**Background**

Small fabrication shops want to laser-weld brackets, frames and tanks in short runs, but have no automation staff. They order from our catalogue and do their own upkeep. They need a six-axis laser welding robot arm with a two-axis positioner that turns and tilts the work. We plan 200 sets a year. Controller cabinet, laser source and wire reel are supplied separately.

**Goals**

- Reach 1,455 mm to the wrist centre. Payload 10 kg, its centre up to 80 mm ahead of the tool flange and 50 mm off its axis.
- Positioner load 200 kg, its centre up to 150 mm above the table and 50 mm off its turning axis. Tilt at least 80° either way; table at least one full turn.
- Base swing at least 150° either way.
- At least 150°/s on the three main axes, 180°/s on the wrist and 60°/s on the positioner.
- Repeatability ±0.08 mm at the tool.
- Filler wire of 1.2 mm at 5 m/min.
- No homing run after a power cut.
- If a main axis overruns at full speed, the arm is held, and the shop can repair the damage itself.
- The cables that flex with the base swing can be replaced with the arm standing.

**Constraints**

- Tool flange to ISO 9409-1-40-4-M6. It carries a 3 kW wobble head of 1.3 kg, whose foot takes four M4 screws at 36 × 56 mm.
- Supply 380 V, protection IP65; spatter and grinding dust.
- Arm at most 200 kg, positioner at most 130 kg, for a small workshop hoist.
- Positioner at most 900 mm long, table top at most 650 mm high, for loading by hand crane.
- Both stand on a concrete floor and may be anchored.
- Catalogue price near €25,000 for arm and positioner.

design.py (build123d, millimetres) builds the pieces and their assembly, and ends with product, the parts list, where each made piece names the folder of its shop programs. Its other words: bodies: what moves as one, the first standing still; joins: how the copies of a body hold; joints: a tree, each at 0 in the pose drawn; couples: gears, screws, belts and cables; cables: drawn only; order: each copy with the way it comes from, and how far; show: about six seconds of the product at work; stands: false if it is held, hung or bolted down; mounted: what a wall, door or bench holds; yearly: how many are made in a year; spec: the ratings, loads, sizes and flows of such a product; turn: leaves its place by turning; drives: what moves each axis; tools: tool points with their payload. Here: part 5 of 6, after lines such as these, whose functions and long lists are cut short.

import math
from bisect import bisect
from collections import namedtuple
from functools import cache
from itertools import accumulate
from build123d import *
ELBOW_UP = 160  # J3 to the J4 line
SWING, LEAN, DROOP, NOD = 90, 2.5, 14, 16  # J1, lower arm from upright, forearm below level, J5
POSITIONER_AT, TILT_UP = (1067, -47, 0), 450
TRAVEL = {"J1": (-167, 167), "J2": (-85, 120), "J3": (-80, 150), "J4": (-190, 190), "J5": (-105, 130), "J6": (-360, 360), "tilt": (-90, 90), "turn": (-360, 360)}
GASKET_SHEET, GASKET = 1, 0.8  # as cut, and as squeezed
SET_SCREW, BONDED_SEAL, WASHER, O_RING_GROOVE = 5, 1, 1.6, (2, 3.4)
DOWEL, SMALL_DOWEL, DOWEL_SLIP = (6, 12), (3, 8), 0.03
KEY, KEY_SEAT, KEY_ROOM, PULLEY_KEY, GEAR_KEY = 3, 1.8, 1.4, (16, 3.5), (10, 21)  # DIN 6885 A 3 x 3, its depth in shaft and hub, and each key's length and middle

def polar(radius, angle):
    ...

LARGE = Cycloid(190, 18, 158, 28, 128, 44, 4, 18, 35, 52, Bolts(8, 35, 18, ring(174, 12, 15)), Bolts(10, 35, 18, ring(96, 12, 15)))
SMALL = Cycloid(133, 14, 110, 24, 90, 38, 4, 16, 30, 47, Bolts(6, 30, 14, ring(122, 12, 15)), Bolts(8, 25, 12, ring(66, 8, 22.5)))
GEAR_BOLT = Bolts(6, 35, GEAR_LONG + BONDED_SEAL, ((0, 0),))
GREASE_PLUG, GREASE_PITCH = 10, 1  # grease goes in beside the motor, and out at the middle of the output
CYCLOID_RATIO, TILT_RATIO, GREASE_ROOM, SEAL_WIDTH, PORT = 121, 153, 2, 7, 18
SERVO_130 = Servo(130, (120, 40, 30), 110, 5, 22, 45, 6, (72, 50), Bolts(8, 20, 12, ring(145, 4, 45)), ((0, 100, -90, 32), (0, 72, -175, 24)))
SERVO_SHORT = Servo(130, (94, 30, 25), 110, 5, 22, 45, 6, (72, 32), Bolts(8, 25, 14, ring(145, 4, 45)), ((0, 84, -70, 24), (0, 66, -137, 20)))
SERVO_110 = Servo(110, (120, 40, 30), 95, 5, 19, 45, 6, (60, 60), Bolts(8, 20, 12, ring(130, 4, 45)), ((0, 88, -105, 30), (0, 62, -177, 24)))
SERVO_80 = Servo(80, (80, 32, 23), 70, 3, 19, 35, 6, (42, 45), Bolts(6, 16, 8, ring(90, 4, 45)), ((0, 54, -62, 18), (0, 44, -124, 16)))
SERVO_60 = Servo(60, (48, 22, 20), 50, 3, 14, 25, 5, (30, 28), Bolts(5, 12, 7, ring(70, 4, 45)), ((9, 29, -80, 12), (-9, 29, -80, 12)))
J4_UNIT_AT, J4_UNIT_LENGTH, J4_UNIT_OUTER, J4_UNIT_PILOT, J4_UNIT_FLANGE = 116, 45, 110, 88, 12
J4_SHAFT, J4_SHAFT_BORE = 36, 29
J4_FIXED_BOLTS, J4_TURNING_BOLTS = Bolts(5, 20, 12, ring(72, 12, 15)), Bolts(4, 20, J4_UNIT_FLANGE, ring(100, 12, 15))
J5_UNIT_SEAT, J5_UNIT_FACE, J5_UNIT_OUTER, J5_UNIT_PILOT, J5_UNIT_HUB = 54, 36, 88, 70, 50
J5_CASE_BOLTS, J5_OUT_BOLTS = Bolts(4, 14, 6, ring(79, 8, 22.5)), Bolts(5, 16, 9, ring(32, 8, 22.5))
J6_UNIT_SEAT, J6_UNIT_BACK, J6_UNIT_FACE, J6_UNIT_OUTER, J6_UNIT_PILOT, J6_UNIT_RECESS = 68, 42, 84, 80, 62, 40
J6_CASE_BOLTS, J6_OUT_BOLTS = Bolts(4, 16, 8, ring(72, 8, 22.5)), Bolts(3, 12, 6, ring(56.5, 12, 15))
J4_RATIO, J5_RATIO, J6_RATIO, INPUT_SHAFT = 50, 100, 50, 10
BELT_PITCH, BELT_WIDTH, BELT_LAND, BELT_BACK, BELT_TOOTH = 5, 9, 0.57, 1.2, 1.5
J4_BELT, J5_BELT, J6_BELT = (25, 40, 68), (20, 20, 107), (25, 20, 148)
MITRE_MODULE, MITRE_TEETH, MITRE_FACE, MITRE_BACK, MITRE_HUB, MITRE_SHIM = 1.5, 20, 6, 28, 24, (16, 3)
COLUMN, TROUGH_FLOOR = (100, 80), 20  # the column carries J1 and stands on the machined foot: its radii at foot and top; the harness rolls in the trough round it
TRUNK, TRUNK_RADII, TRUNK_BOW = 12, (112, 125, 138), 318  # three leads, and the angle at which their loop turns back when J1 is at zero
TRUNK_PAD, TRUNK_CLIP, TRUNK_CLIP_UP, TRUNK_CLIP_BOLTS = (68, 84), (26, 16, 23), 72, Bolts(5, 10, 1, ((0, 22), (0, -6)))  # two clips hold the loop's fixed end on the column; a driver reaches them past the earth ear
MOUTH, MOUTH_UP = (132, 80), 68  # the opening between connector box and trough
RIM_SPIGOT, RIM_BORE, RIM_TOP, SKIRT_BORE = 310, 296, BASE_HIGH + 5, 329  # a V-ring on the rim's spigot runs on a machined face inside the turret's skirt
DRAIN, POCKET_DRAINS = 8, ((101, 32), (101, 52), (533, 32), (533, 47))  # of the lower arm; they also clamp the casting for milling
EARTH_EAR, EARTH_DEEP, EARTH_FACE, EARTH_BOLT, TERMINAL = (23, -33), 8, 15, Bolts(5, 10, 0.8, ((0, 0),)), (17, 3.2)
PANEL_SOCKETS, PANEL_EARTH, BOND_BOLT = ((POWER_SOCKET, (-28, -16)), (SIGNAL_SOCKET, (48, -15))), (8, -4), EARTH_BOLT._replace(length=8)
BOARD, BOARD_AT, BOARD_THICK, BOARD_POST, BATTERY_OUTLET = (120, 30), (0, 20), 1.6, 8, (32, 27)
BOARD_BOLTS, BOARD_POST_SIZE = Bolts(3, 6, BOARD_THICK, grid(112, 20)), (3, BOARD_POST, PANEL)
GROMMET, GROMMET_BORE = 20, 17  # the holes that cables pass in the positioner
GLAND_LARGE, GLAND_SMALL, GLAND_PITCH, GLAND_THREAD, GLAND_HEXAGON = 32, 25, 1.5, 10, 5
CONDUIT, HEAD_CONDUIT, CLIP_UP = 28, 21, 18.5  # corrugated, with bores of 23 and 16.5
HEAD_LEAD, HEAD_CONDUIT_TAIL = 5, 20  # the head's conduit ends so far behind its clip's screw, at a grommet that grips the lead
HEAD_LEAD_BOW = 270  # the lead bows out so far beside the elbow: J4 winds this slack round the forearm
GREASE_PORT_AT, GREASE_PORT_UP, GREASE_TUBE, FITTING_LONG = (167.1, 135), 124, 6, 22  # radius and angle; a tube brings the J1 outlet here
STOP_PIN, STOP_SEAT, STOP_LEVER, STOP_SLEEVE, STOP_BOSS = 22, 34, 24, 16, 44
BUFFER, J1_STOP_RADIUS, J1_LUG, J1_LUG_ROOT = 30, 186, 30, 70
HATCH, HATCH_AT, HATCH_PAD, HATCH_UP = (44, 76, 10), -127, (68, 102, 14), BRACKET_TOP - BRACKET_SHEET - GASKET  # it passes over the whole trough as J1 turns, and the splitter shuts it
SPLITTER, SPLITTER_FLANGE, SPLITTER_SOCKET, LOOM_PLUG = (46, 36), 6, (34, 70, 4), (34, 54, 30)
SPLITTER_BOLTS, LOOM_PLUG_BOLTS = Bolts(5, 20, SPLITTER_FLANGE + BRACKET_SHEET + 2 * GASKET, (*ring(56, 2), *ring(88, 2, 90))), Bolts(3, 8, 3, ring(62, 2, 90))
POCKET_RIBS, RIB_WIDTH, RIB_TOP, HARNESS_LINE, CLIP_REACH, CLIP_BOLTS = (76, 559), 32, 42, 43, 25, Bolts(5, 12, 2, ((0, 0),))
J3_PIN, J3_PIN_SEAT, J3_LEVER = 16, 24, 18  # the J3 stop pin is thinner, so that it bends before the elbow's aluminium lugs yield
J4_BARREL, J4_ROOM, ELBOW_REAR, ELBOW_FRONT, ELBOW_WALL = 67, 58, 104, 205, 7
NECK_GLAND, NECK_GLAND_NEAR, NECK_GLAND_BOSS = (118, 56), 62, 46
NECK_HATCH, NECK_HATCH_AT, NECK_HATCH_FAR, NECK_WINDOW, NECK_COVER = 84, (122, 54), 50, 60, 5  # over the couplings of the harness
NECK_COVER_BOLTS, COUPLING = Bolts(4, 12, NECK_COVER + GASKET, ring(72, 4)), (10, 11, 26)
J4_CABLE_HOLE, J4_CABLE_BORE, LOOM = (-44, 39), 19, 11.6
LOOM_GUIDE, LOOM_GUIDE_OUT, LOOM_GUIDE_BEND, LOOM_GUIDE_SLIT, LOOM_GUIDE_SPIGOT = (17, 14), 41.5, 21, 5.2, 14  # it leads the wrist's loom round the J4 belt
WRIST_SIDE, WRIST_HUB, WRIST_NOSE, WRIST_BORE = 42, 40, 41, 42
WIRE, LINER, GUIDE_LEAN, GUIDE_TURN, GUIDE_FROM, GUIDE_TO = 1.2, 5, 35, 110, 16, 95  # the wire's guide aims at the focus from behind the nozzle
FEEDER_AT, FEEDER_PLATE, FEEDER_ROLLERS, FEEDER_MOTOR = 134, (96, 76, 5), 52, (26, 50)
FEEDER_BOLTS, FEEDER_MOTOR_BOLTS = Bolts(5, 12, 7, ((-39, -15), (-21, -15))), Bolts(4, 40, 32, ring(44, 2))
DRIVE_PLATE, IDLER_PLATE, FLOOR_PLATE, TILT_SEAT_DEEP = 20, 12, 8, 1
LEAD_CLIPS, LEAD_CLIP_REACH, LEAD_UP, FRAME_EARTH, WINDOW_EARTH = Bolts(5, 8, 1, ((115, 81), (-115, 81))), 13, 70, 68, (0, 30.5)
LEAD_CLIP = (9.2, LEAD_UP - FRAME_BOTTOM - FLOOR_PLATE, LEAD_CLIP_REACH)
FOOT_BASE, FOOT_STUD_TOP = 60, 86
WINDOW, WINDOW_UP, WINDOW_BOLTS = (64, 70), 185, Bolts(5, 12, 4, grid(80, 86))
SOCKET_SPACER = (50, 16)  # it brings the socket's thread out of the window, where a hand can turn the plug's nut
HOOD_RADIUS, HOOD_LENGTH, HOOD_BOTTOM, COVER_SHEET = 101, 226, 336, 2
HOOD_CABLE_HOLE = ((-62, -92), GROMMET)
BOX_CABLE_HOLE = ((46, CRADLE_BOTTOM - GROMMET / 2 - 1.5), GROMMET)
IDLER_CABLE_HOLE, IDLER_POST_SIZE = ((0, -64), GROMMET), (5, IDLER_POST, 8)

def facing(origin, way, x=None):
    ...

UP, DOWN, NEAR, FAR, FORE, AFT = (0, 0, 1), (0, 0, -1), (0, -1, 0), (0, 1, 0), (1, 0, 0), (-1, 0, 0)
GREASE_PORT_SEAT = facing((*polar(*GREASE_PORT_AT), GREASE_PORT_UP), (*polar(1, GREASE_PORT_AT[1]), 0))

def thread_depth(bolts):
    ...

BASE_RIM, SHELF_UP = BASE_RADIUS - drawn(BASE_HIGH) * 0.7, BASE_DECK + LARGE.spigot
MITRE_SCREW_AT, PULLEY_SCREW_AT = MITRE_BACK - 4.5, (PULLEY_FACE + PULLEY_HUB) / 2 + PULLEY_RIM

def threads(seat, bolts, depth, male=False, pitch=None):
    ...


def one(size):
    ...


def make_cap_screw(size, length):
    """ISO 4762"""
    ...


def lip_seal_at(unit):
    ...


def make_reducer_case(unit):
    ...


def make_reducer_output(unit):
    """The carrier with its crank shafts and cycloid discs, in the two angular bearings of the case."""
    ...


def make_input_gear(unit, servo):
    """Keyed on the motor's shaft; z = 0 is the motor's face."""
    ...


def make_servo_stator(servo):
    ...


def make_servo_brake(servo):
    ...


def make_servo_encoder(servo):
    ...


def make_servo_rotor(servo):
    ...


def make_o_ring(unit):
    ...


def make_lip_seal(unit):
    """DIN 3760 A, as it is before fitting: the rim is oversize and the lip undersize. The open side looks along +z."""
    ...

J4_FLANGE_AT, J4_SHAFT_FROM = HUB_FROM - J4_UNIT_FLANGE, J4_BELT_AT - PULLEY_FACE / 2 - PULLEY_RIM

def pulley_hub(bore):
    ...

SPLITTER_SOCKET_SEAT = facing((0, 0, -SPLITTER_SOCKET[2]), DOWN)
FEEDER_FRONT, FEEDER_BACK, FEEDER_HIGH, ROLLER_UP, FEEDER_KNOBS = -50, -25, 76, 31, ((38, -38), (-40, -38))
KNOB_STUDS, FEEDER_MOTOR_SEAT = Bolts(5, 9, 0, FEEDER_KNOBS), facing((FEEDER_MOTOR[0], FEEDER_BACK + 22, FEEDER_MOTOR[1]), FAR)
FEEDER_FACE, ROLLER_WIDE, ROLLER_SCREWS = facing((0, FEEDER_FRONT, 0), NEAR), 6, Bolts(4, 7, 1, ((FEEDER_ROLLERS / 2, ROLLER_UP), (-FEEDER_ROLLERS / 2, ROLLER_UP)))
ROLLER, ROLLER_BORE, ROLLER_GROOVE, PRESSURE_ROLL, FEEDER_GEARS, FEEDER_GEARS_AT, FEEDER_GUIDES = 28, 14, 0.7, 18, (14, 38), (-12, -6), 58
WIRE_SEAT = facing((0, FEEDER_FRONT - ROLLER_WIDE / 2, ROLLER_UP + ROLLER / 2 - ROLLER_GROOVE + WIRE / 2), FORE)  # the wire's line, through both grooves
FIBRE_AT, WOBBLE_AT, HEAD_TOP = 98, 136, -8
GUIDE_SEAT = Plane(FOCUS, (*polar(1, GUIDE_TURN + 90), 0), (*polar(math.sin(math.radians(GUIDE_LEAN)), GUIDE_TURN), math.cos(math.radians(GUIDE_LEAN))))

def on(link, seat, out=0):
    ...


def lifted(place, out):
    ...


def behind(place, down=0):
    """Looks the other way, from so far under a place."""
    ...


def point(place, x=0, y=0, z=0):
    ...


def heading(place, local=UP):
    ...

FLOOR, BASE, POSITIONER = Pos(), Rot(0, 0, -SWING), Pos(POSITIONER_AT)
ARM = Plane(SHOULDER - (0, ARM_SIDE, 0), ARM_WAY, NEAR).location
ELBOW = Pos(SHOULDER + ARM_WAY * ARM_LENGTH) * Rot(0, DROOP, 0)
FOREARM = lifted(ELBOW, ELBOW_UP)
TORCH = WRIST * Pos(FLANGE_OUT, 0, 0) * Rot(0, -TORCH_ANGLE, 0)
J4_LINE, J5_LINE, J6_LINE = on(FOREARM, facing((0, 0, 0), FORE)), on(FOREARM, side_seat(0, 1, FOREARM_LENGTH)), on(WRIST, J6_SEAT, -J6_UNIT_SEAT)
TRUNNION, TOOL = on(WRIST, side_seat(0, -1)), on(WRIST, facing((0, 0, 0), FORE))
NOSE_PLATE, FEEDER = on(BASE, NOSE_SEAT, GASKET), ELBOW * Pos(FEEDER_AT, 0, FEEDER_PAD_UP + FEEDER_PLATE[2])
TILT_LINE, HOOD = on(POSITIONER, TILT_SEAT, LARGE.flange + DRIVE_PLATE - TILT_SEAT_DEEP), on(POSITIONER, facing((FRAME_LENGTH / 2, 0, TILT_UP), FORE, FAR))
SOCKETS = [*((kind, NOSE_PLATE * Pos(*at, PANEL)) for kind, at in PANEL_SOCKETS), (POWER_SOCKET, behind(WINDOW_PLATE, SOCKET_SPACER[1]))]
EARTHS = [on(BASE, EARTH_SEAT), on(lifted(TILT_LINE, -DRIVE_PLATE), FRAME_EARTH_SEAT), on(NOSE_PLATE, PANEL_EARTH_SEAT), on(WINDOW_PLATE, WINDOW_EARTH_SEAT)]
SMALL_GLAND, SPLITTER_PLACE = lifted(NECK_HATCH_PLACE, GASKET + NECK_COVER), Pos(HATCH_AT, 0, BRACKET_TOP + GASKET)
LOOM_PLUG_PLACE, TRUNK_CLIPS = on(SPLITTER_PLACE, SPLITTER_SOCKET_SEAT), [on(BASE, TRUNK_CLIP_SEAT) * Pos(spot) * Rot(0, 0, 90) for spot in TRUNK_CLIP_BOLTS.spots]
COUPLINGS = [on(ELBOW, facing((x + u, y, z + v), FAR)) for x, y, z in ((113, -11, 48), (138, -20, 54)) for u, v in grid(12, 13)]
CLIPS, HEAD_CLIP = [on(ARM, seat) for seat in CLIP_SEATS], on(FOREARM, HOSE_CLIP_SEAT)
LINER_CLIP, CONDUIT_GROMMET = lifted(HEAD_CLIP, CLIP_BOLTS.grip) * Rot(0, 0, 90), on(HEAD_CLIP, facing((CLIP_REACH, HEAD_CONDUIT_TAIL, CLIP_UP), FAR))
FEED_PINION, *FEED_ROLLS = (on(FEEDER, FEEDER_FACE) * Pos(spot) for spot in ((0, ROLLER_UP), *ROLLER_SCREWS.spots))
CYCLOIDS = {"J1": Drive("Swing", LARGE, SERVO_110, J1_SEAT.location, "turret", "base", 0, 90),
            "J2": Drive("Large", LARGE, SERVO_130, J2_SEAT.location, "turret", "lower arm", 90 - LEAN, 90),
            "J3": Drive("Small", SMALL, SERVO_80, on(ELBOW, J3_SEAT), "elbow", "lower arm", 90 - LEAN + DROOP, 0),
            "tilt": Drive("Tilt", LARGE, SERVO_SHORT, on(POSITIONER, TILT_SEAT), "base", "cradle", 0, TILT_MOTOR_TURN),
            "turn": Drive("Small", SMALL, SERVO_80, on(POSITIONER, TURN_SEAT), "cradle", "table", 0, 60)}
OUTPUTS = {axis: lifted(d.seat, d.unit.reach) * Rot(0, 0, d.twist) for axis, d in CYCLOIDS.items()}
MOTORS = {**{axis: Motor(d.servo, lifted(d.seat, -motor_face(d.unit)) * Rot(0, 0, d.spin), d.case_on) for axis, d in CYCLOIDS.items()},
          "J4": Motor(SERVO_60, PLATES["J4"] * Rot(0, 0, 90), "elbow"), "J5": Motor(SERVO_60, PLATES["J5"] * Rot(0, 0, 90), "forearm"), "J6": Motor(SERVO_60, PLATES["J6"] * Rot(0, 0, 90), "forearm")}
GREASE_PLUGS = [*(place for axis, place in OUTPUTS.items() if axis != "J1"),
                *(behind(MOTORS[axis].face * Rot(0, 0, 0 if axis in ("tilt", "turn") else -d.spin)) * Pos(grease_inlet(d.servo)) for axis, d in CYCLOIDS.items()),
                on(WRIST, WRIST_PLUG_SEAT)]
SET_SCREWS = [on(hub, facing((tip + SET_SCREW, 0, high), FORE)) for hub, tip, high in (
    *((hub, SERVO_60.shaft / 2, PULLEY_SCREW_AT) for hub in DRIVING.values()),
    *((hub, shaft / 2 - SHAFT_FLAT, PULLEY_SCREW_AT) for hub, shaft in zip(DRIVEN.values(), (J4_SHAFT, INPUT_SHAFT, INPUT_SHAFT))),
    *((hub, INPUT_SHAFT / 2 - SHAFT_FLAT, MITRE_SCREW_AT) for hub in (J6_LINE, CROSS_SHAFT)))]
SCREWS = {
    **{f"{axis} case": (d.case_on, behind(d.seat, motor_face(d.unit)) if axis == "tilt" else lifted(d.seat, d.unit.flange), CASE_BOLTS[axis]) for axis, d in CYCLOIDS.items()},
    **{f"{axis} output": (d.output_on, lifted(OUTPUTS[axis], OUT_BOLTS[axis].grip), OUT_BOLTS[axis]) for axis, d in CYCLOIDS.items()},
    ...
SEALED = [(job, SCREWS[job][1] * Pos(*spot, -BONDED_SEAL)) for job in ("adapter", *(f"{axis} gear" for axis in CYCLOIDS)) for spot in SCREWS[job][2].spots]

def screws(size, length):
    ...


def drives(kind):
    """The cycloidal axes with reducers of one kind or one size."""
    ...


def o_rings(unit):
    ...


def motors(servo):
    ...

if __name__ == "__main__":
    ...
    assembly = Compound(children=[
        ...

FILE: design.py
        *[lifted(OUTPUTS[axis], -SMALL.reach) * make_reducer_output(SMALL) for axis in drives("Small")],  # Small reducer output
        *[MOTORS[axis].face * make_input_gear(SMALL, SERVO_80) for axis in drives("Small")],  # Small input gear
        *[CYCLOIDS[axis].seat * make_reducer_case(LARGE) for axis in drives("Tilt")],  # Tilt reducer case
        *[lifted(OUTPUTS[axis], -LARGE.reach) * make_reducer_output(LARGE) for axis in drives("Tilt")],  # Tilt reducer output
        *[MOTORS[axis].face * make_input_gear(LARGE, SERVO_SHORT) for axis in drives("Tilt")],  # Tilt input gear
        *[place * make_o_ring(LARGE) for place in o_rings(LARGE)],  # Large O-ring
        *[lifted(CYCLOIDS[axis].seat, lip_seal_at(LARGE)) * make_lip_seal(LARGE) for axis in drives(LARGE)],  # Large lip seal
        *[place * make_o_ring(SMALL) for place in o_rings(SMALL)],  # Small O-ring
        *[lifted(CYCLOIDS[axis].seat, lip_seal_at(SMALL)) * make_lip_seal(SMALL) for axis in drives(SMALL)],  # Small lip seal
        *[face * make_servo_stator(SERVO_130) for face in motors(SERVO_130)],  # Stator 2400 W
        *[face * make_servo_rotor(SERVO_130) for face in motors(SERVO_130)],  # Rotor 2400 W
        *[face * make_servo_brake(SERVO_130) for face in motors(SERVO_130)],  # Brake 2400 W
        *[face * make_servo_encoder(SERVO_130) for face in motors(SERVO_130)],  # Encoder 2400 W
        *[face * make_servo_stator(SERVO_110) for face in motors(SERVO_110)],  # Stator 1200 W
        *[face * make_servo_rotor(SERVO_110) for face in motors(SERVO_110)],  # Rotor 1200 W
        *[face * make_servo_brake(SERVO_110) for face in motors(SERVO_110)],  # Brake 1200 W
        *[face * make_servo_encoder(SERVO_110) for face in motors(SERVO_110)],  # Encoder 1200 W
        *[face * make_servo_stator(SERVO_SHORT) for face in motors(SERVO_SHORT)],  # Stator 1000 W
        *[face * make_servo_rotor(SERVO_SHORT) for face in motors(SERVO_SHORT)],  # Rotor 1000 W
        *[face * make_servo_brake(SERVO_SHORT) for face in motors(SERVO_SHORT)],  # Brake 1000 W
        *[face * make_servo_encoder(SERVO_SHORT) for face in motors(SERVO_SHORT)],  # Encoder 1000 W
        *[face * make_servo_stator(SERVO_80) for face in motors(SERVO_80)],  # Stator 750 W
        *[face * make_servo_rotor(SERVO_80) for face in motors(SERVO_80)],  # Rotor 750 W
        *[face * make_servo_brake(SERVO_80) for face in motors(SERVO_80)],  # Brake 750 W
        *[face * make_servo_encoder(SERVO_80) for face in motors(SERVO_80)],  # Encoder 750 W
        *[face * make_servo_stator(SERVO_60) for face in motors(SERVO_60)],  # Stator 200 W
        *[face * make_servo_rotor(SERVO_60) for face in motors(SERVO_60)],  # Rotor 200 W
        *[face * make_servo_brake(SERVO_60) for face in motors(SERVO_60)],  # Brake 200 W
        *[face * make_servo_encoder(SERVO_60) for face in motors(SERVO_60)],  # Encoder 200 W
        *[place * make_cap_screw(3, 6) for place in screws(3, 6)],  # Screw M3x6
        *[place * make_cap_screw(3, 8) for place in screws(3, 8)],  # Screw M3x8
        *[place * make_cap_screw(3, 12) for place in screws(3, 12)],  # Screw M3x12
        *[place * make_cap_screw(3, 25) for place in screws(3, 25)],  # Screw M3x25
        *[place * make_cap_screw(4, 12) for place in screws(4, 12)],  # Screw M4x12
        *[place * make_cap_screw(4, 14) for place in screws(4, 14)],  # Screw M4x14
        *[place * make_cap_screw(4, 16) for place in screws(4, 16)],  # Screw M4x16
        *[place * make_cap_screw(4, 20) for place in screws(4, 20)],  # Screw M4x20
        *[place * make_cap_screw(4, 25) for place in screws(4, 25)],  # Screw M4x25
        *[place * make_cap_screw(4, 40) for place in screws(4, 40)],  # Screw M4x40
        *[place * make_cap_screw(5, 8) for place in screws(5, 8)],  # Screw M5x8
        *[place * make_cap_screw(5, 10) for place in screws(5, 10)],  # Screw M5x10
        *[place * make_cap_screw(5, 12) for place in screws(5, 12)],  # Screw M5x12
        *[place * make_cap_screw(5, 16) for place in screws(5, 16)],  # Screw M5x16
        *[place * make_cap_screw(5, 20) for place in screws(5, 20)],  # Screw M5x20
        *[place * make_cap_screw(5, 30) for place in screws(5, 30)],  # Screw M5x30
        *[place * make_cap_screw(6, 12) for place in screws(6, 12)],  # Screw M6x12
        *[place * make_cap_screw(6, 16) for place in screws(6, 16)],  # Screw M6x16
        *[place * make_cap_screw(6, 20) for place in screws(6, 20)],  # Screw M6x20
        *[place * make_cap_screw(6, 30) for place in screws(6, 30)],  # Screw M6x30
        *[place * make_cap_screw(6, 35) for place in screws(6, 35)],  # Screw M6x35
        *[place * make_cap_screw(8, 16) for place in screws(8, 16)],  # Screw M8x16
        *[place * make_cap_screw(8, 20) for place in screws(8, 20)],  # Screw M8x20
        *[place * make_cap_screw(8, 25) for place in screws(8, 25)],  # Screw M8x25
        *[place * make_cap_screw(8, 35) for place in screws(8, 35)],  # Screw M8x35
        *[place * make_cap_screw(8, 80) for place in screws(8, 80)],  # Screw M8x80
        *[place * make_cap_screw(10, 35) for place in screws(10, 35)],  # Screw M10x35
    ])


# ================================================================ Names of the copies
Rating = namedtuple("Rating", "watts torque brake grams rpm", defaults=((3000, 5000),))  # grams: stator, rotor, brake, encoder; rpm: rated, highest
RATINGS = {SERVO_130: Rating(2400, 7.7, 12, (6200, 2000, 1900, 400)), SERVO_110: Rating(1200, 4, 8, (4300, 1300, 1300, 300)), SERVO_SHORT: Rating(1000, 4.8, 12, (3500, 1200, 1300, 300), (2000, 3000)),
           SERVO_80: Rating(750, 2.4, 3.2, (2000, 700, 750, 150)), SERVO_60: Rating(200, 0.64, 1.3, (780, 270, 370, 80))}
SIZES = {LARGE: "Large", SMALL: "Small"}


def each(piece, count):
    return [f"{piece}-{k}" for k in range(1, count + 1)]


def unit_parts(axis, *parts):
    kind = CYCLOIDS[axis].kind
    return [f"{kind} {part}-{drives(kind).index(axis) + 1}" for part in parts]


def seal(axis, part):
    unit = CYCLOIDS[axis].unit
    return f"{SIZES[unit]} {part}-{drives(unit).index(axis) + 1}"


def motor_parts(axis, *parts):
    servo, face, _ = MOTORS[axis]
    return [f"{part} {RATINGS[servo].watts} W-{motors(servo).index(face) + 1}" for part in parts]


def grease_plug(axis, inlet=False):
    number = list(CYCLOIDS).index(axis) + inlet * len(CYCLOIDS)
    return f"Grease plug-{number}" if number else "Tube fitting-1"


def bonded_seals(job):
    return [f"Bonded seal-{k}" for k, (under, _) in enumerate(SEALED, 1) if under == job]


def screw_set(job):
    bolts, jobs = SCREWS[job][2], list(SCREWS)
    before = sum(len(other.spots) for _, _, other in (SCREWS[name] for name in jobs[:jobs.index(job)]) if other[:2] == bolts[:2])
    return each(f"Screw M{bolts.size}x{bolts.length}", before + len(bolts.spots))[before:]


# ================================================================ Pieces
RED, DARK, SLATE, BLACK, GREY = "#c4161c paint", "#2e2e30 paint", "#262b38 paint", "#1c1c1e paint", "#45474b paint"
IRON, DUCTILE, ALLOY, STEEL, SHEET, C45, ALUMINIUM = "cast iron", "ductile iron", "aluminium A356", "mild steel S235", "steel DC01", "steel C45", "aluminium 6061-T6"
MADE = {
    "Base": (IRON, DARK), "Turret": (DUCTILE, RED), "Lower arm": (DUCTILE, RED), "Elbow housing": (ALLOY, RED), "Forearm": (ALLOY, RED), "Near cover": (ALLOY, RED), "Far cover": (ALLOY, RED), "Wrist housing": (ALLOY, BLACK),
    "Motor adapter": (STEEL, "blackened steel"), "Tilt cup": (ALUMINIUM, "aluminium"), "Turn cup": (ALUMINIUM, "aluminium"), "Cable sleeve": ("acetal (POM)", "white plastic"),
    "Trunnion": (C45, "blackened steel"), "Cross shaft": (C45, "blackened steel"), "Tool flange": ("alloy steel 42CrMo4", "blackened steel"), "Bearing retainer": (STEEL, "zinc steel"),
    "Wrist cap": (ALUMINIUM, DARK), "Torch adapter": (ALUMINIUM, "aluminium"), "Torch arm": (ALUMINIUM, "aluminium"), "Head plate": (ALUMINIUM, "aluminium"),
    **{f"{name} gasket": ("rubber NBR", "black rubber") for name in ("Panel", "Socket", "Side", "Rear", "Forearm", "Cap")},
    "Side cover": (ALLOY, DARK), "Rear cover": (ALLOY, RED), "Connector plate": (STEEL, DARK), "Battery board": ("FR4", "green plastic"), "Harness bracket": (STEEL, RED),
    "J4 motor plate": (STEEL, "zinc steel"), "Wrist motor plate": (STEEL, "zinc steel"), "Feeder bracket": (STEEL, RED),
    "Idler shaft": (C45, "blackened steel"), "Idler housing": (STEEL, "blackened steel"), "Table": (STEEL, "zinc steel"),
    **{name: (STEEL, SLATE) for name in ("Side plate", "Drive plate", "Idler plate", "Floor plate", "Foot bar", "Gusset", "Socket plate", "Cradle plate", "Drive cheek", "Idler cheek", "Hood flange", "Box flange")},
    **{name: (SHEET, SLATE) for name in ("Idler cover", "Hood wrap", "Hood end", "Hood floor", "Box wall", "Box cable wall", "Box floor")},
    **{f"{name} gasket": ("rubber NBR", "black rubber") for name in ("Power", "Hatch", "Neck")},
    "Stop pin": ("structural steel S355", "blackened steel"), "Neck cover": (ALUMINIUM, RED), "Loom guide": ("PA12", "black plastic"), "Socket spacer": (ALUMINIUM, SLATE),
    "J3 stop pin": ("structural steel S355", "blackened steel"),
}


def bought(name, grams, finish="steel", material="steel", *tapping):
    return {"bought": name, "grams": grams, "finish": finish, "material": material, **({"threads": [thread for holes in tapping for thread in holes]} if tapping else {})}


def servo_pieces(servo):
    watts, torque, brake, grams, rpm = RATINGS[servo]
    name = f"AC servo motor {servo.flange} flange {watts} W {torque} N m {rpm[0]} rpm ({rpm[1]} at most) 380 V IP65 with brake 24 V {brake} N m and 17-bit absolute encoder, with thermal protector" + ("" if servo is SERVO_60 else " and with power and encoder plugs, IP65 when mated")
    shaft = [] if servo is SERVO_60 else [threads(Plane.XY.offset(servo.shaft_length), GEAR_BOLT, 17)]
    return {f"Stator {watts} W": bought(name, grams[0], BLACK), f"Rotor {watts} W": bought(name, grams[1], "steel", "steel", *shaft),
            f"Brake {watts} W": bought(name, grams[2], GREY), f"Encoder {watts} W": bought(name, grams[3], GREY, "aluminium")}


def reducer_pieces(kind, unit, ratio, torque, grams, paint):
    size, name, face = SIZES[unit], f"cycloidal reducer {unit.outer} mm, {ratio}:1, {torque} N m, with angular bearings", Plane.XY.offset(unit.reach)
    return {f"{kind} reducer case": bought(name, grams[0], paint), f"{kind} input gear": bought(name, grams[2]),
            f"{kind} reducer output": bought(name, grams[1], "blackened steel", "steel", threads(face, unit.out, thread_depth(unit.out) + 1), threads(face, one(GREASE_PLUG), 9, pitch=GREASE_PITCH)),
            f"{size} O-ring": bought(f"O-ring {unit.pilot - 4} x 2.5 NBR", 3, "black rubber", "rubber"),
            f"{size} lip seal": bought(f"shaft seal DIN 3760 A {unit.sleeve} x {unit.seal} x {SEAL_WIDTH} FKM", 12, "black rubber", "rubber")}


def pulley(teeth, bore, grams, flanges="two flanges"):
    hub = pulley_hub(bore) / 2
    return bought(f"timing pulley HTD 5M, {teeth} teeth, 9 wide, bore {bore} with keyway, {flanges}", grams, "aluminium", "aluminium", threads(facing((hub, 0, PULLEY_SCREW_AT), FORE), one(4), hub - bore / 2))


def post(size, length, stud):
    return bought(f"hexagon standoff M{size} x {length}, male and female", round(size**2 * length / 50), "zinc steel", "steel", threads(Plane.XY, one(size), stud, male=True), threads(Plane.XY.offset(length), one(size), 2 * size))


def gland(size, takes, grams):
    return bought(f"cable gland M{size} x {GLAND_PITCH} IP68, {takes}", grams, "black plastic", "PA6", threads(Plane.XY, one(size), GLAND_THREAD, True, GLAND_PITCH))


J4_UNIT, J5_UNIT, J6_UNIT = (f"strain wave reducer {kind}, {ratio}:1, with crossed roller bearing, seals and a keyed input" for kind, ratio in (("size 25 hollow shaft", J4_RATIO), ("size 20 flat", J5_RATIO), ("size 17 cup", J6_RATIO)))
FEEDER_UNIT, HEAD_UNIT = "wire feed unit: suppressed DC motor 24 V 40 W with encoder and gearbox, two driven spindles and two sprung pressure rolls", "wobble laser welding head 3 kW, QBH, 15 V"
BOUGHT = {
    **{name: piece for servo in RATINGS for name, piece in servo_pieces(servo).items()},
    **reducer_pieces("Large", LARGE, CYCLOID_RATIO, 600, (3300, 5600, 330), RED), **reducer_pieces("Small", SMALL, CYCLOID_RATIO, 245, (1400, 2250, 170), RED),
    **reducer_pieces("Swing", LARGE, CYCLOID_RATIO, 600, (3300, 5600, 350), RED), **reducer_pieces("Tilt", LARGE, TILT_RATIO, 600, (3300, 5600, 300), SLATE),
    "J4 circular spline": bought(J4_UNIT, 900, "steel", "steel", threads(facing((0, 0, J4_UNIT_AT), DOWN), J4_FIXED_BOLTS, 11)), "J4 flexspline": bought(J4_UNIT, 650), "J4 wave generator": bought(J4_UNIT, 350),
    "J5 circular spline": bought(J5_UNIT, 330), "J5 flexspline": bought(J5_UNIT, 260, "steel", "steel", threads(facing((0, 0, J5_UNIT_FACE), DOWN), J5_OUT_BOLTS, 10)), "J5 wave generator": bought(J5_UNIT, 110),
    "J6 circular spline": bought(J6_UNIT, 400, "blackened steel"), "J6 flexspline": bought(J6_UNIT, 230, "blackened steel", "steel", threads(Plane.XY.offset(J6_UNIT_FACE), J6_OUT_BOLTS, 7)), "J6 wave generator": bought(J6_UNIT, 90),
    "Motor pulley 25": pulley(J4_BELT[0], SERVO_60.shaft, 38), "Motor pulley 20": pulley(J5_BELT[0], SERVO_60.shaft, 25), "Pulley 40": pulley(J4_BELT[1], J4_SHAFT, 85, "one flange"), "Pulley 20": pulley(J5_BELT[1], INPUT_SHAFT, 27, "one flange"),
    **{f"{axis} belt": bought(f"timing belt HTD {belt[2] * BELT_PITCH}-5M-{BELT_WIDTH}", belt[2] // 6, "black rubber", "rubber") for axis, belt in (("J4", J4_BELT), ("J5", J5_BELT), ("J6", J6_BELT))},
    "Mitre gear": bought(f"mitre gear m{MITRE_MODULE}, {MITRE_TEETH} teeth, bore {INPUT_SHAFT} with keyway, hardened", 50, "steel", "steel", threads(facing((MITRE_HUB / 2, 0, MITRE_SCREW_AT), FORE), one(4), (MITRE_HUB - INPUT_SHAFT) / 2)),
    "Gear shim": bought(f"pack of shim rings DIN 988 {INPUT_SHAFT} x {MITRE_SHIM[0]}, {MITRE_SHIM[1]} thick, made up to the gear's mounting distance", 3),
    "6900 inner ring": bought("ball bearing 6900-2RS 10 x 22 x 6", 3), "6900 outer ring": bought("ball bearing 6900-2RS 10 x 22 x 6", 6),
    "6812 inner ring": bought("ball bearing 6812-2RS 60 x 78 x 10", 40), "6812 outer ring": bought("ball bearing 6812-2RS 60 x 78 x 10", 65),
    "6007 inner ring": bought("ball bearing 6007-2RS C3 35 x 62 x 14", 50), "6007 outer ring": bought("ball bearing 6007-2RS C3 35 x 62 x 14", 105),
    "Circlip": bought("circlip DIN 471 35 x 1.5", 4, "blackened steel", "spring steel"), "V-ring": bought(f"V-ring {J4_UNIT_OUTER} form L, NBR", 14, "black rubber", "rubber"),
    "Base V-ring": bought(f"V-ring {RIM_SPIGOT} form L, NBR", 42, "black rubber", "rubber"),
    **{f"{name} key": bought(f"parallel key DIN6885 A {KEY} x {KEY} x {long}, steel C45", round(0.067 * long, 2)) for name, (long, _) in (("Pulley", PULLEY_KEY), ("Gear", GEAR_KEY))},
    "Stop sleeve": bought(f"polyurethane bush {BUFFER} x {STOP_PIN} x {STOP_SLEEVE}, 90 Shore A", 6, "#c4161c plastic", "TPU"),
    "Grease plug": bought("screw plug DIN 908 M10 x 1 with sealing ring", 7, "zinc steel", "steel", threads(Plane.XY, one(GREASE_PLUG), 8, True, GREASE_PITCH)),
    "Tube fitting": bought(f"straight push-in grease fitting M10 x 1 for tube {GREASE_TUBE}", 18, "chrome", "brass", threads(Plane.XY, one(GREASE_PLUG), 8, True, GREASE_PITCH)),
    "Grease port": bought(f"bulkhead grease fitting M10 x 1 with cap, for tube {GREASE_TUBE}", 16, "chrome", "brass", threads(Plane.XY, one(GREASE_PLUG), 12, True, GREASE_PITCH)),
    "Bonded seal": bought("bonded seal for M6, 10 across, steel and NBR", 0.4, "zinc steel"),
    "Stop buffer": bought(f"polyurethane bush {BUFFER} x {J3_PIN} x {STOP_SLEEVE}, 90 Shore A", 10, "#c4161c plastic", "TPU"),
    "Gland M32": gland(GLAND_LARGE, f"for a corrugated conduit of {CONDUIT}", 28), "Gland M25": gland(GLAND_SMALL, "with a slit insert for four leads", 16),
    **{f"Gland seal M{size}": bought(f"flat sealing ring for a gland M{size}, NBR", 0.5, "black rubber", "rubber") for size in (GLAND_LARGE, GLAND_SMALL)},
    "Earth terminal": bought("ring terminal M5 for 2.5 mm2, toothed, on the earth lead", 1.5, "zinc steel", "copper"), "Lead clip": bought("P-clip 9 with rubber lining, M5", 5, "zinc steel"),
    "Trunk clip": bought(f"P-clip {TRUNK_CLIP[0]} with rubber lining, M5", 14, "zinc steel"), "Liner clip": bought("P-clip 9, nylon, M5", 1, "black plastic", "PA6"),
    "Board post": post(*BOARD_POST_SIZE), "Cover post": post(*IDLER_POST_SIZE),
    **{f"{name} socket": bought(f"circular flange socket MIL-DTL-5015 28-11, 4 crimp contacts 23 A and 18 of 13 A, 500 V, earth mates first, with sealed backshell, key {key}, IP67", 130, "zinc steel", "aluminium")
       for name, key in (("Power", "N"), ("Positioner", "X"))},
    "Signal socket": bought("circular flange socket MIL-DTL-26482 20-41, 41 crimp contacts 7.5 A, IP67", 45, "zinc steel", "aluminium"),
    "Conduit clip": bought(f"conduit clip {CONDUIT} with a gripping rib, M5", 15, RED), "Head conduit clip": bought(f"conduit end clip {HEAD_CONDUIT} with a gripping rib, M5", 25, RED),
    **{f"{name} grommet": bought(f"cable grommet for a hole of {GROMMET} in a wall of {wall}", 3, "black rubber", "rubber") for name, wall in (("Hood", DRIVE_PLATE), ("Idler", IDLER_PLATE), ("Box", COVER_SHEET))},
    "Harness splitter": bought("cable harness splitter, moulded, with a 60-pole socket and steel bushes in its flange", 170, "black plastic", "PA6", threads(SPLITTER_SOCKET_SEAT, LOOM_PLUG_BOLTS, thread_depth(LOOM_PLUG_BOLTS))),
    "Loom plug": bought("keyed rectangular plug with cable clamp, 500 V, 4 crimp contacts of 23 A, 16 of 13 A and 40 for signals, earth mates first", 90, "grey plastic", "PA6"),
    "Tube grommet": bought(f"sealing grommet for tube {GREASE_TUBE} in a hole of {DRAIN}, NBR", 0.4, "black rubber", "rubber"),
    "Conduit grommet": bought(f"end grommet for conduit {HEAD_CONDUIT} and a lead of {HEAD_LEAD}", 5, "black rubber", "rubber"),
    "Lead coupling": bought("keyed and latched in-line connector pair, 6-pole, pitch 3, 600 V 5 A", 4, "black plastic", "PA6"),
    "Levelling foot": bought("levelling foot M16, base 60", 290, "chrome", "steel", threads(Plane.XY.offset(FOOT_STUD_TOP), one(16), 60, True)), "Lock nut": {"bought": "ISO4035 M16"},
    "Feeder body": bought(FEEDER_UNIT, 740, "black plastic", "PA6-GF30", threads(Plane.XY.offset(FEEDER_HIGH), KNOB_STUDS, 12), threads(FEEDER_MOTOR_SEAT, FEEDER_MOTOR_BOLTS, 11)),
    "Feeder pinion": bought(FEEDER_UNIT, 12), "Feeder spindle": bought(FEEDER_UNIT, 75, "steel", "steel", threads(Plane.XY.offset(ROLLER_WIDE - ROLLER_SCREWS.grip), one(ROLLER_SCREWS.size), 9)),
    "Feeder motor": bought(FEEDER_UNIT, 850, GREY),
    "Feeder roller": bought("grooved feed roll 28 x 14 x 6 for wire 1.2", 25),
    "Roller screw": bought("knurled retaining screw M4 for a feed roll", 3, "black plastic", "steel", threads(Plane.XY, one(ROLLER_SCREWS.size), ROLLER_SCREWS.length, True)),
    "Feeder knob": bought("pressure knob M5", 12, "#c4161c plastic", "PA6", threads(Plane.XY, one(KNOB_STUDS.size), KNOB_STUDS.length, True)),
    "Laser head": bought(HEAD_UNIT, 1300, "aluminium", "aluminium"), "Nozzle": bought(HEAD_UNIT, 20, "copper", "copper"), "Wire guide": bought("filler wire bracket with a split clamp for a tube of 8, and a tip for wire 1.2", 30, "chrome", "brass"),
    "Dowel": {"bought": "ISO2338 {}x{}".format(*DOWEL)}, "Torch dowel": {"bought": "ISO2338 {}x{}".format(*SMALL_DOWEL)}, "Washer M6": {"bought": "ISO7089 M6"}, "Set screw": {"bought": f"ISO4026 M4x{SET_SCREW}"},
    **{f"Screw M{bolts.size}x{bolts.length}": {"bought": f"ISO4762 M{bolts.size}x{bolts.length}", "finish": "blackened steel"} for _, _, bolts in SCREWS.values()},
}

# ================================================================ Bodies and joints
BOX_PARTS = ["Box flange-1", "Box cable wall-1", "Box wall-1", "Box floor-1"]
CRADLE_GUSSETS = each("Gusset", 12)[8:]
FEEDER_PARTS = ["Feeder body-1", "Feeder motor-1", *each("Feeder knob", 2)]
WRIST_PLUG = f"Grease plug-{len(GREASE_PLUGS)}"
BODIES = {
    "base": ["Base-1", "Drive plate-1"],
    "turret": ["Turret-1", "Motor adapter-1", "Large O-ring-4", "Harness bracket-1", *each("Hatch gasket", 2), "Harness splitter-1", "Loom plug-1"],
    "lower arm": ["Lower arm-1", "Stop pin-2", "Stop sleeve-2", "J3 stop pin-1", "Stop buffer-1", *each("Conduit clip", 2)],
    "elbow": ["Elbow housing-1", "Rear gasket-1", "Rear cover-1", "Side gasket-1", "Side cover-1", "J4 motor plate-1", "J4 circular spline-1", "J4 belt-1", "Gland M32-1", "Gland M25-1", "Gland seal M32-1", "Gland seal M25-1",
              "Neck gasket-1", "Neck cover-1", *each("Lead coupling", len(COUPLINGS)), "Loom guide-1", "Feeder bracket-1", *FEEDER_PARTS],
    "forearm": ["Forearm-1", "Near cover-1", "Far cover-1", *each("Forearm gasket", 2), *each("Cap gasket", 2), *each("Wrist cap", 2), *each("Wrist motor plate", 2), "J4 flexspline-1", "Cable sleeve-1", "V-ring-1", "J5 circular spline-1",
                "J5 belt-1", "J6 belt-1", "6812 outer ring-1", "Head conduit clip-1", "Conduit grommet-1", "Liner clip-1"],
    "wrist": ["Wrist housing-1", "J5 flexspline-1", "Trunnion-1", "6812 inner ring-1", "Bearing retainer-1", *each("6900 outer ring", 2), "J6 circular spline-1", WRIST_PLUG],
    "flange": ["Tool flange-1", "J6 flexspline-1", "Dowel-1", "Torch adapter-1", "Torch arm-1", "Head plate-1", "Laser head-1", "Nozzle-1", "Wire guide-1", *each("Torch dowel", 6)],
    "cradle": ["Cradle plate-1", "Drive cheek-1", "Idler cheek-1", "Idler shaft-1", "6007 inner ring-1", "Circlip-1", "Turn cup-1", "Box grommet-1", *BOX_PARTS, *CRADLE_GUSSETS],
    "table": ["Table-1"],
    **{f"{axis} rotor": motor_parts(axis, "Rotor") for axis in MOTORS},
    "J4 input": ["J4 wave generator-1", "Pulley 40-1", "Pulley key-1", "Set screw-4"],
    "J5 input": ["J5 wave generator-1", "Pulley 20-1", "Pulley key-2", "Set screw-5"],
    "J6 input": ["J6 wave generator-1", "Mitre gear-1", "Gear shim-1", "Gear key-1", "Set screw-7"],
    "cross shaft": ["Cross shaft-1", *each("6900 inner ring", 2), "Mitre gear-2", "Gear shim-2", "Gear key-2", "Pulley 20-2", "Pulley key-3", "Set screw-6", "Set screw-8"],
    "feed pinion": ["Feeder pinion-1"],
    **{f"feed roll {k}": [f"Feeder spindle-{k}", f"Feeder roller-{k}", f"Roller screw-{k}"] for k in (1, 2)},
}
# Belt stages: the motor's pulley, the driven pulley and the joint that this turns on.
STAGES = {"J4": ("Motor pulley 25-1", "Pulley 40-1", "J4 input"), "J5": ("Motor pulley 20-1", "Pulley 20-1", "J5 input"), "J6": ("Motor pulley 25-2", "Pulley 20-2", "cross shaft")}
for number, (axis, stage) in enumerate(STAGES.items(), 1):
    BODIES[f"{axis} rotor"] += [stage[0], f"Set screw-{number}"]
for axis, drive in CYCLOIDS.items():
    BODIES[drive.case_on] += [*unit_parts(axis, "reducer case"), seal(axis, "O-ring"), seal(axis, "lip seal"), grease_plug(axis, inlet=True)]
    BODIES[drive.output_on] += [*unit_parts(axis, "reducer output"), grease_plug(axis)]
    BODIES[f"{axis} rotor"] += unit_parts(axis, "input gear")
for axis, motor in MOTORS.items():
    BODIES[motor.body] += motor_parts(axis, "Stator", "Brake", "Encoder")
for job, (body, _, _) in SCREWS.items():
    BODIES[body] += screw_set(job) + bonded_seals(job)


def hinge(name, fixed, moving, place, pose=0):
    span = TRAVEL.get(name)
    return {"name": name, "type": "hinge", "on": fixed, "moves": moving, "at": point(place), "axis": heading(place), **({"range": [end - pose for end in span]} if span else {})}


# The stops of J1 to J3 meet their lugs about 4 degrees past the ranges; the other axes end in the controller only, which also keeps the arm off the positioner.
JOINTS = [
    hinge("J1", "base", "turret", behind(CYCLOIDS["J1"].seat), SWING),
    hinge("J2", "turret", "lower arm", behind(CYCLOIDS["J2"].seat), LEAN),
    hinge("J3", "lower arm", "elbow", CYCLOIDS["J3"].seat, LEAN - DROOP),
    hinge("J4", "elbow", "forearm", lifted(J4_LINE, J4_FLANGE_AT)),
    hinge("J5", "forearm", "wrist", J5_LINE, NOD),
    hinge("J6", "wrist", "flange", lifted(J6_LINE, J6_UNIT_SEAT)),
    hinge("tilt", "base", "cradle", TILT_LINE),
    hinge("turn", "cradle", "table", CYCLOIDS["turn"].seat),
    *(hinge(f"{axis} rotor", motor.body, f"{axis} rotor", motor.face) for axis, motor in MOTORS.items()),
    hinge("J4 input", "elbow", "J4 input", lifted(J4_LINE, J4_FLANGE_AT)),
    hinge("J5 input", "forearm", "J5 input", lifted(J5_LINE, J5_UNIT_SEAT)),
    hinge("J6 input", "wrist", "J6 input", lifted(J6_LINE, J6_UNIT_BACK)),
    hinge("cross shaft", "wrist", "cross shaft", lifted(TRUNNION, WRIST_SIDE)),
    hinge("feed", "elbow", "feed pinion", lifted(FEED_PINION, FEEDER_GEARS_AT[0])),
    *(hinge(f"feed roll {k}", "elbow", f"feed roll {k}", lifted(place, FEEDER_GEARS_AT[0])) for k, place in enumerate(FEED_ROLLS, 1)),
]

# The J6 train passes through J5, so J5 alone turns the flange by a fiftieth of its own turn; the controller takes this out, and the couples leave it out
COUPLES = [
    *({"follows": f"{axis} rotor", "drive": axis, "ratio": ratio, "between": unit_parts(axis, "input gear", "reducer output"), "unit": True}
      for axis, ratio in (("J1", CYCLOID_RATIO), ("J2", -CYCLOID_RATIO), ("J3", -CYCLOID_RATIO), ("tilt", TILT_RATIO), ("turn", CYCLOID_RATIO))),
    *({"follows": f"{axis} input", "drive": axis, "ratio": -ratio, "between": [f"{axis} wave generator-1", f"{axis} flexspline-1"], "unit": True} for axis, ratio in (("J4", J4_RATIO), ("J5", J5_RATIO), ("J6", J6_RATIO))),
    {"follows": "cross shaft", "drive": "J6 input", "ratio": -1, "between": ["Mitre gear-2", "Mitre gear-1"]},
    *({"follows": f"{axis} rotor", "drive": driven, "between": [first, second], "belt": f"{axis} belt-1"} for axis, (first, second, driven) in STAGES.items()),
    *({"follows": f"feed roll {k}", "drive": "feed", "ratio": -FEEDER_GEARS[0] / FEEDER_GEARS[1], "between": [f"Feeder spindle-{k}", "Feeder pinion-1"], "unit": True} for k in (1, 2)),
]
# Rated and peak torque in N m after the gearing, and degrees a second.
DUTY = {"J1": (390, 1150, 169), "J2": (600, 1500, 169), "J3": (230, 610, 169), "J4": (35, 98, 301), "J5": (28, 57, 220), "J6": (16, 34, 743), "tilt": (580, 1500, 70), "turn": (230, 610, 70)}
DRIVES = [{"joint": axis, "by": motor_parts(axis, "Stator", "Rotor"), "rated": rated, "peak": peak, "speed": speed, "brake": True, **({"with": "J5"} if axis == "J6" else {})} for axis, (rated, peak, speed) in DUTY.items()]
DRIVES.append({"joint": "feed", "by": ["Feeder body-1", "Feeder pinion-1"], "rated": 1.2, "peak": 3, "speed": 1100})

SEAL_SEATS = {"J1": "Motor adapter-1", "J2": "Turret-1", "J3": "Elbow housing-1", "tilt": "Tilt cup-1", "turn": "Turn cup-1"}
PRESSED = [*((seal(axis, "lip seal"), seat) for axis, seat in SEAL_SEATS.items()), ("Cable sleeve-1", "Forearm-1"), ("V-ring-1", "Forearm-1"), ("6812 inner ring-1", "Trunnion-1"),
           ("6007 inner ring-1", "Idler shaft-1"), *((ring, "Cross shaft-1") for ring in each("6900 inner ring", 2)),
           ("Base V-ring-1", "Base-1"), ("Tube grommet-1", "Base-1"), ("Conduit grommet-1", "Head conduit clip-1"),
           *zip(each("Stop sleeve", 2), each("Stop pin", 2)), ("Stop buffer-1", "J3 stop pin-1"), *zip(each("Torch dowel", 6), ["Torch arm-1"] * 4 + ["Head plate-1"] * 2)]
# MAG fillet welds on frame and cradle, TIG on the sheet covers.
WELDED = [*((side, plate) for side in each("Side plate", 2) for plate in ("Drive plate-1", "Idler plate-1", "Floor plate-1", *each("Foot bar", 2))),
          *((gusset, f"Foot bar-{bar}") for gusset, bar in zip(each("Gusset", 8), (1, 1, 2, 2, 2, 2, 1, 1))), ("Drive cheek-1", "Cradle plate-1"), ("Idler cheek-1", "Cradle plate-1"),
          *((gusset, f"Side plate-{2 - k // 4}") for k, gusset in enumerate(each("Gusset", 8))), ("Floor plate-1", "Drive plate-1"), ("Floor plate-1", "Idler plate-1"),
          *((gusset, plate) for gusset, cheek in zip(CRADLE_GUSSETS, ("Drive", "Drive", "Idler", "Idler")) for plate in ("Cradle plate-1", f"{cheek} cheek-1")), ("Hood end-1", "Hood floor-1"), ("Hood flange-1", "Hood floor-1"),
          *(("Hood wrap-1", part) for part in ("Hood flange-1", "Hood floor-1", "Hood end-1")), ("Box wall-1", "Box cable wall-1"), *((wall, part) for wall in BOX_PARTS[1:3] for part in BOX_PARTS[::3])]


# ================================================================ Cables
def along(body, place, *corners):
    return [(body, Vector(point(place, *corner))) for corner in corners]


def to_plug(axis, number, out):
    """The last straight of a lead, into the motor's power plug (0) or encoder plug (1)."""
    servo, face, body = MOTORS[axis]
    x, high, z, _ = servo.plugs[number]
    return along(body, face, (x, high + out, z), (x, high, z))


def cable(d, *runs, bend=4, ends=4, finish="black rubber"):
    """Straights between corners, joined by bends of so many diameters' radius where there is room; ends: the same for the first and the last bend."""
    bodies, at = zip(*(corner for run in runs for corner in run))
    legs = [b - a for a, b in zip(at, at[1:])]
    ways = [leg.normalized() for leg in legs]
    reach = [0, *(math.tan(math.radians(a.get_angle(b)) / 2) for a, b in zip(ways, ways[1:])), 0]
    stations = [(bodies[0], at[0], ways[0])]
    for k in range(1, len(legs)):
        radius = min((bend if 1 < k < len(legs) - 1 else min(bend, ends)) * d, legs[k - 1].length / (reach[k - 1] + reach[k]), legs[k].length / (reach[k] + reach[k + 1]))
        for place, way in ((at[k] - ways[k - 1] * radius * reach[k], ways[k - 1]), (at[k] + ways[k] * radius * reach[k], ways[k])):
            if (place - stations[-1][1]).length > 1 and (place - at[-1]).length > 1:
                stations.append((bodies[k], place, way))
    stations.append((bodies[-1], at[-1], ways[-1]))
    return {"d": d, "finish": finish, "through": [[body, [round(v, 1) for v in place], [round(v, 3) for v in way]] for body, place, way in stations]}


def from_splitter(x, y, high):
    return along("turret", SPLITTER_PLACE, (x, y, SPLITTER[1]), (x, y, high))


def from_socket(number, x, y, deep):
    """Out of a socket's backshell."""
    kind, place = SOCKETS[number]
    return along("base", place, (x, y, -kind.long), (x, y, -deep - SOCKET_SPACER[1] * (number == 2)))


def in_trough(radius, angle, z):
    return (*polar(radius, angle), z)


def service_loop(radius, y, z, lift):
    """Through the mouth, and out and back in the sector of the trough that the bow leaves free: its slack lets the connector plate come 250 off."""
    turn, low, high = 128, TROUGH_FLOOR + TRUNK / 2 + 1, MOUTH_UP + MOUTH[1] / 2 - 7
    back = turn - math.degrees(math.atan((high - low) / 2 / radius))
    apex = math.hypot(radius, (high - low) / 2)
    return along("base", BASE, (-radius - 42, y, z), in_trough(radius, 152, high), in_trough(apex - 2, back, high + 12), in_trough(apex - 2, back, low), in_trough(radius, 146, low + lift))


def trunk_loop(radius, place):
    """Through both clips, round the floor of the trough, up in a half circle, back over the shelf and into its plug. The half circle rolls at half of J1's speed."""
    turn, low, top = TRUNK_BOW + SWING / 2, TROUGH_FLOOR + TRUNK / 2 + 1, SHELF_UP + TRUNK / 2 + 1
    out, down = polar(TRUNK / math.sqrt(3), place)
    half, lane = (top - low) / 2, radius - TRUNK_RADII[1]
    clipped = [(-COLUMN[0] - TRUNK_CLIP[1] - out, y, TRUNK_CLIP_UP - TRUNK_CLIP[2] - down) for y in (40, -40 - 2 * max(lane, 0))]
    lower = [in_trough(radius, a, low) for a in range(228, int(turn) - 10, 20)]
    bow = [in_trough(radius, turn + math.degrees(1.04 * half * x / radius), low + half + 1.04 * half * z) for x, z in (polar(1, a) for a in range(-75, 76, 30))]
    upper = [in_trough(radius, a, top) for a in range(int(turn) - 15, 180 + SWING + 30, -20)]
    plug = (HATCH_AT - 0.8 * lane, -lane)
    return along("base", BASE, *clipped, *lower, *bow[:3]) + along("turret", BASE, *bow[3:], *upper) + along("turret", FLOOR, (*plug, top), (*plug, LOOM_PLUG_PLACE.position.Z - LOOM_PLUG[2]))


def from_conduit(angle, radius, y):
    """From its place in the conduit, which ends in the elbow's near gland, and on to y."""
    x, z = (a + b for a, b in zip(NECK_GLAND, polar(radius, angle)))
    return along("elbow", ELBOW, (x, -NECK_GLAND_NEAR - GASKET - GLAND_HEXAGON, z), (x, y, z))


def to_coupling(number, angle, radius):
    """From the conduit to a coupling in the neck."""
    return from_conduit(angle, radius, -52 if number > 3 else -44) + along("elbow", COUPLINGS[number], (0, 0, -9), (0, 0, 0))


def from_coupling(number, out):
    return along("elbow", COUPLINGS[number], (0, 0, COUPLING[2]), (0, 0, COUPLING[2] + out))


def out_of_neck(number, y):
    """From its coupling, out through the gland in the neck's cover to y."""
    x, z = (a + b for a, b in zip(NECK_HATCH_AT, polar(4.6, 45 + 90 * number)))
    return from_coupling(number, 7) + along("elbow", ELBOW, (x, 40, z), (x, y, z))


def in_loom(run, angle, radius):
    """The way of one lead, which keeps its place beside the loom's middle line."""
    bodies, at = zip(*run)
    ways = [(b - a).normalized() for a, b in zip(at, at[1:])]
    places = [Plane(at[0], UP, ways[0]).from_local_coords(polar(radius, angle))]
    for corner, a, b in zip(at[1:], ways, ways[1:] + ways[-1:]):
        places.append(places[-1] + a * ((corner - places[-1]).dot(a + b) / a.dot(a + b)))
    return list(zip(bodies, places))


def through_eye(clip, eye, way, before, after):
    """A straight through a clip on the forearm."""
    return along("forearm", clip, *(tuple(Vector(eye) + Vector(way) * along_it) for along_it in (-before, after)))


def from_terminal(number, out):
    """The last straight of an earth lead."""
    return along("base", EARTHS[number], (0, out, TERMINAL[1]), (0, *TERMINAL))


TURN_FORK = (-62, 46, 452)  # where the loom ends in its tails
HOOD_WAY, J4_WAY = (-HOOD_CABLE_HOLE[0][0], TILT_UP + HOOD_CABLE_HOLE[0][1]), (J4_CABLE_HOLE[0], ELBOW_UP - J4_CABLE_HOLE[1])
LEAD_SIDE = LEAD_CLIPS.spots[0][1] + LEAD_CLIP_REACH
HEAD_EYE = (HEAD_CLIP, (CLIP_REACH, 0, CLIP_UP), NEAR)
WRIST_LOOM = (along("elbow", ELBOW, (138, 0, 54), (138, 27, 54), (137, 27, 96), (137, -12, 96), (138, *J4_WAY), *((ELBOW_REAR - LOOM_GUIDE_OUT, *way) for way in (J4_WAY, (0, ELBOW_UP))))
              + along("forearm", FOREARM, (190, 0, 0), (220, 0, 26), (245, 0, 26)))
CABLES = [
    # The J1 loom: two power leads and the signal lead, laced side by side and greased; the battery's one pair joins the signal lead at its socket, and branches to the six encoders in the splitter.
    # The shelf leaves 115 degrees of the upper run free at the most. To renew the loom, it is unplugged at the hatch, unclipped and drawn out through the connector box.
    *(cable(TRUNK, from_socket(number, 0, up, 68), service_loop(radius, y, MOUTH_UP + 18 + up, lift), trunk_loop(radius, place), bend=3.2)
      for number, up, y, lift, radius, place in zip((1, 0, 0), (0, 7, -7), (-22, 12, 32), (6, 0, 16), TRUNK_RADII, (180, 60, -60))),
    cable(4, along("base", NOSE_PLATE, (*BATTERY_OUTLET, -BOARD_POST - BOARD_THICK), (*BATTERY_OUTLET, -40)), from_socket(1, -9, 0, 44)[::-1]),
    cable(9, from_splitter(-2, 0, 60)[:1], to_plug("J1", 0, 45)),
    cable(6, from_splitter(-14, -4, 150), to_plug("J1", 1, 45)),
    cable(10, from_splitter(2, 14, 75), to_plug("J2", 0, 130)),
    cable(6, from_splitter(-12, 13, 75), to_plug("J2", 1, 150)),
    # The conduit: out under the lower arm's sweep, round J2, up inside the arm, round J3. It is drawn in from the splitter's end; the J4 plugs and the couplings pass its gland one by one.
    cable(CONDUIT, along("turret", SPLITTER_PLACE, (*polar(SPLITTER[0] / 2, 225), SPLITTER[1] - 15), (*polar(105, 225), SPLITTER[1] - 15)), along("turret", FLOOR, (-150, -235, 235), (40, -320, 290)),
          along("lower arm", ARM, (-10, 55, 230), (-10, HARNESS_LINE, RIB_TOP + CLIP_UP), (666, HARNESS_LINE, RIB_TOP + CLIP_UP), (625, -30, 240)),
          along("elbow", ELBOW, (235, -380, 120)), from_conduit(0, 0, -140)[::-1], bend=3.1, finish="grey rubber"),
    *(cable(d, to_coupling(k, *place), bend=3.2) for k, (d, *place) in enumerate(((5, 160, 2.5), (6, 160, 8.4), (5, 205, 8.4), (5, 250, 8.4), (5, 35, 8.4), (4, 20, 3), (5, 295, 8.4), (4, 345, 8.4)))),
    cable(6, out_of_neck(1, 104), along("elbow", ELBOW, (50, 85, 85)), to_plug("J3", 0, 35)),
    cable(5, out_of_neck(2, 116), along("elbow", ELBOW, (50, 112, 70)), to_plug("J3", 1, 30)),
    cable(5, out_of_neck(0, 135), along("elbow", FEEDER, (FEEDER_MOTOR[0], 100, FEEDER_MOTOR[1]), (FEEDER_MOTOR[0], FEEDER_BACK + 88, FEEDER_MOTOR[1]))),
    cable(5, from_conduit(75, 8.6, -45), along("elbow", ELBOW, (155, -45, 82), (154, -36, 113), (160, -67, 116)), to_plug("J4", 0, 15), bend=3),
    cable(4, from_conduit(112, 8.6, -43), along("elbow", ELBOW, (145, -43, 93), (149, -46, 117), (165, -89, 114)), to_plug("J4", 1, 13), bend=3),
    # The wrist's four leads are screened and sheathed torsion leads all the way, greased. The loom guide grips them in the J4 wall and keeps them off belt and pulley; J4 twists the 350 beyond.
    # Their couplings pass guide hole and sleeve, so that each lead is renewed alone; parted there, they also free the J4 belt.
    *(cable(d, from_coupling(4 + number, 18 + 5 * (number > 1)), in_loom(WRIST_LOOM, *place)[2:], along("forearm", FOREARM, *way), to_plug(axis, k, 18), bend=LOOM_GUIDE_BEND / d, ends=3)
      for number, (axis, k, d, place, way) in enumerate((("J6", 0, 5, (59, 2.5), [(266, 20, 43)]), ("J6", 1, 4, (329, 3.8), [(266, 17, 30)]),
                                                         ("J5", 0, 5, (239, 2.5), [(268, -11, 12), (332, -25, 12)]), ("J5", 1, 4, (149, 3.8), [(280, -8, 17), (334, -10, 8)])))),
    # The grease tube, from the J1 reducer's output to the port in the base.
    cable(GREASE_TUBE, along("base", OUTPUTS["J1"], (0, 0, FITTING_LONG)), along("base", BASE, (0, 0, GREASE_PORT_UP)), along("base", on(BASE, GREASE_PORT_SEAT), (0, 0, -FITTING_LONG)), finish="white plastic"),
    # Earth leads of 2.5 mm2, from the power sockets to base, frame and the two plates; the sockets' shells are bonded by their screws, in bare threads.
    cable(3, from_socket(0, 13, 5, 44), along("base", BASE, (-245, 10, 52), (-180, 10, 38), (-180, -26, 38), (-240, -26, 48)), along("base", NOSE_PLATE, (EARTH_EAR[0], -3, -48)), from_terminal(0, -3 - EARTH_EAR[1]), finish="green plastic"),
    cable(3, from_socket(0, 13, -5, 45), along("base", NOSE_PLATE, (PANEL_EARTH[0], PANEL_EARTH[1] - 27, -41)), from_terminal(2, 27), finish="green plastic"),
    cable(3, from_socket(2, 13, -5, 50), along("base", POSITIONER, (180, -50, WINDOW_UP + 45)), along("base", EARTHS[1], (0, 45, 40)), from_terminal(1, 45), finish="green plastic"),
    cable(3, from_socket(2, -13, -5, 45), along("base", EARTHS[3], (0, 30, 41)), from_terminal(3, 30), finish="green plastic"),
    # From the forearm's crest the head's lead runs in a corrugated conduit, which is gripped there and in the plug's backshell. Its loop leans to the far side as far as its weight takes it,
    # and stays 160 or more above the nozzle in downhand work. The liner slides in a clip of its own.
    # Fibre, water and gas hoses and the liner from the spool come with the laser source, and are left out with it
    cable(HEAD_LEAD, out_of_neck(3, HEAD_LEAD_BOW - 40), along("elbow", ELBOW, (215, HEAD_LEAD_BOW, -20)), along("forearm", FOREARM, (235, 110, 113)), through_eye(*HEAD_EYE, 95, -HEAD_CONDUIT_TAIL), bend=12),
    cable(HEAD_CONDUIT, through_eye(*HEAD_EYE, HEAD_CONDUIT_TAIL, 115), along("flange", TORCH, (-115, 40, 450), (WOBBLE_AT - 3, 0, 450), (WOBBLE_AT - 3, 0, HEAD_TOP + 108)), bend=5, ends=5),
    cable(LINER, along("elbow", on(FEEDER, WIRE_SEAT), (0, 0, FEEDER_GUIDES), (0, 0, FEEDER_GUIDES + 45)), through_eye(LINER_CLIP, (0, LEAD_CLIP[2], LEAD_CLIP[1]), AFT, 45, 75),
          along("flange", TORCH, (-120, -20, 470), (130, 230, 440)), along("flange", on(TORCH, GUIDE_SEAT), (0, 0, 440), (0, 0, GUIDE_TO)), bend=22, ends=22),
    # The filler wire, where it is bare: between the feeder's rolls, and from the guide to the focus.
    cable(WIRE, along("elbow", on(FEEDER, WIRE_SEAT), (0, 0, -FEEDER_GUIDES), (0, 0, FEEDER_GUIDES)), finish="steel"),
    cable(WIRE, along("flange", on(TORCH, GUIDE_SEAT), (0, 0, GUIDE_TO), (0, 0, 1)), finish="steel"),
    # The positioner: to the tilt motor under the hood, and through the idler shaft to the turn motor.
    *(cable(d, from_socket(2, -y, -7, 75), along("base", POSITIONER, (180, HOOD_WAY[0] + y, HOOD_WAY[1]), (300, HOOD_WAY[0] + y, HOOD_WAY[1])), to_plug("tilt", k, out)) for k, (d, y, out) in enumerate(((7, -3.5, 25), (5, 3.5, 35)))),
    cable(9, from_socket(2, 0, 7, 70), along("base", POSITIONER, (165, LEAD_SIDE, LEAD_UP), (-165, LEAD_SIDE, LEAD_UP), (-195, 0, 170), (-195, 0, TILT_UP + IDLER_CABLE_HOLE[0][1]), (-300, 0, TILT_UP + IDLER_CABLE_HOLE[0][1]), (-300, 0, TILT_UP)),
          along("cradle", POSITIONER, (-172, 0, TILT_UP), (-135, *BOX_CABLE_HOLE[0]), (-52, *BOX_CABLE_HOLE[0]), TURN_FORK), bend=3.4),
    *(cable(d, along("cradle", POSITIONER, TURN_FORK), to_plug("turn", k, out)) for k, (d, out) in enumerate(((6, 22), (5, 36)))),
]


# ================================================================ Order of assembly
def put(copies, place=None, travel=0, way=UP):
    """The copies come in from the side that the place looks to."""
    return {"put": [copies] if isinstance(copies, str) else list(copies), **({"from": heading(place, way), "travel": travel} if place else {})}


def group(name, *steps):
    return {"group": name, "steps": list(steps)}


def screw(job, depth=0):
    _, face, bolts = SCREWS[job]
    return put(screw_set(job), face, bolts.length + depth + 5)


def sealed_screw(job):
    return [put(bonded_seals(job), SCREWS[job][1], 15), screw(job)]


def set_screw(number):
    return put(f"Set screw-{number}", SET_SCREWS[number - 1], 10)
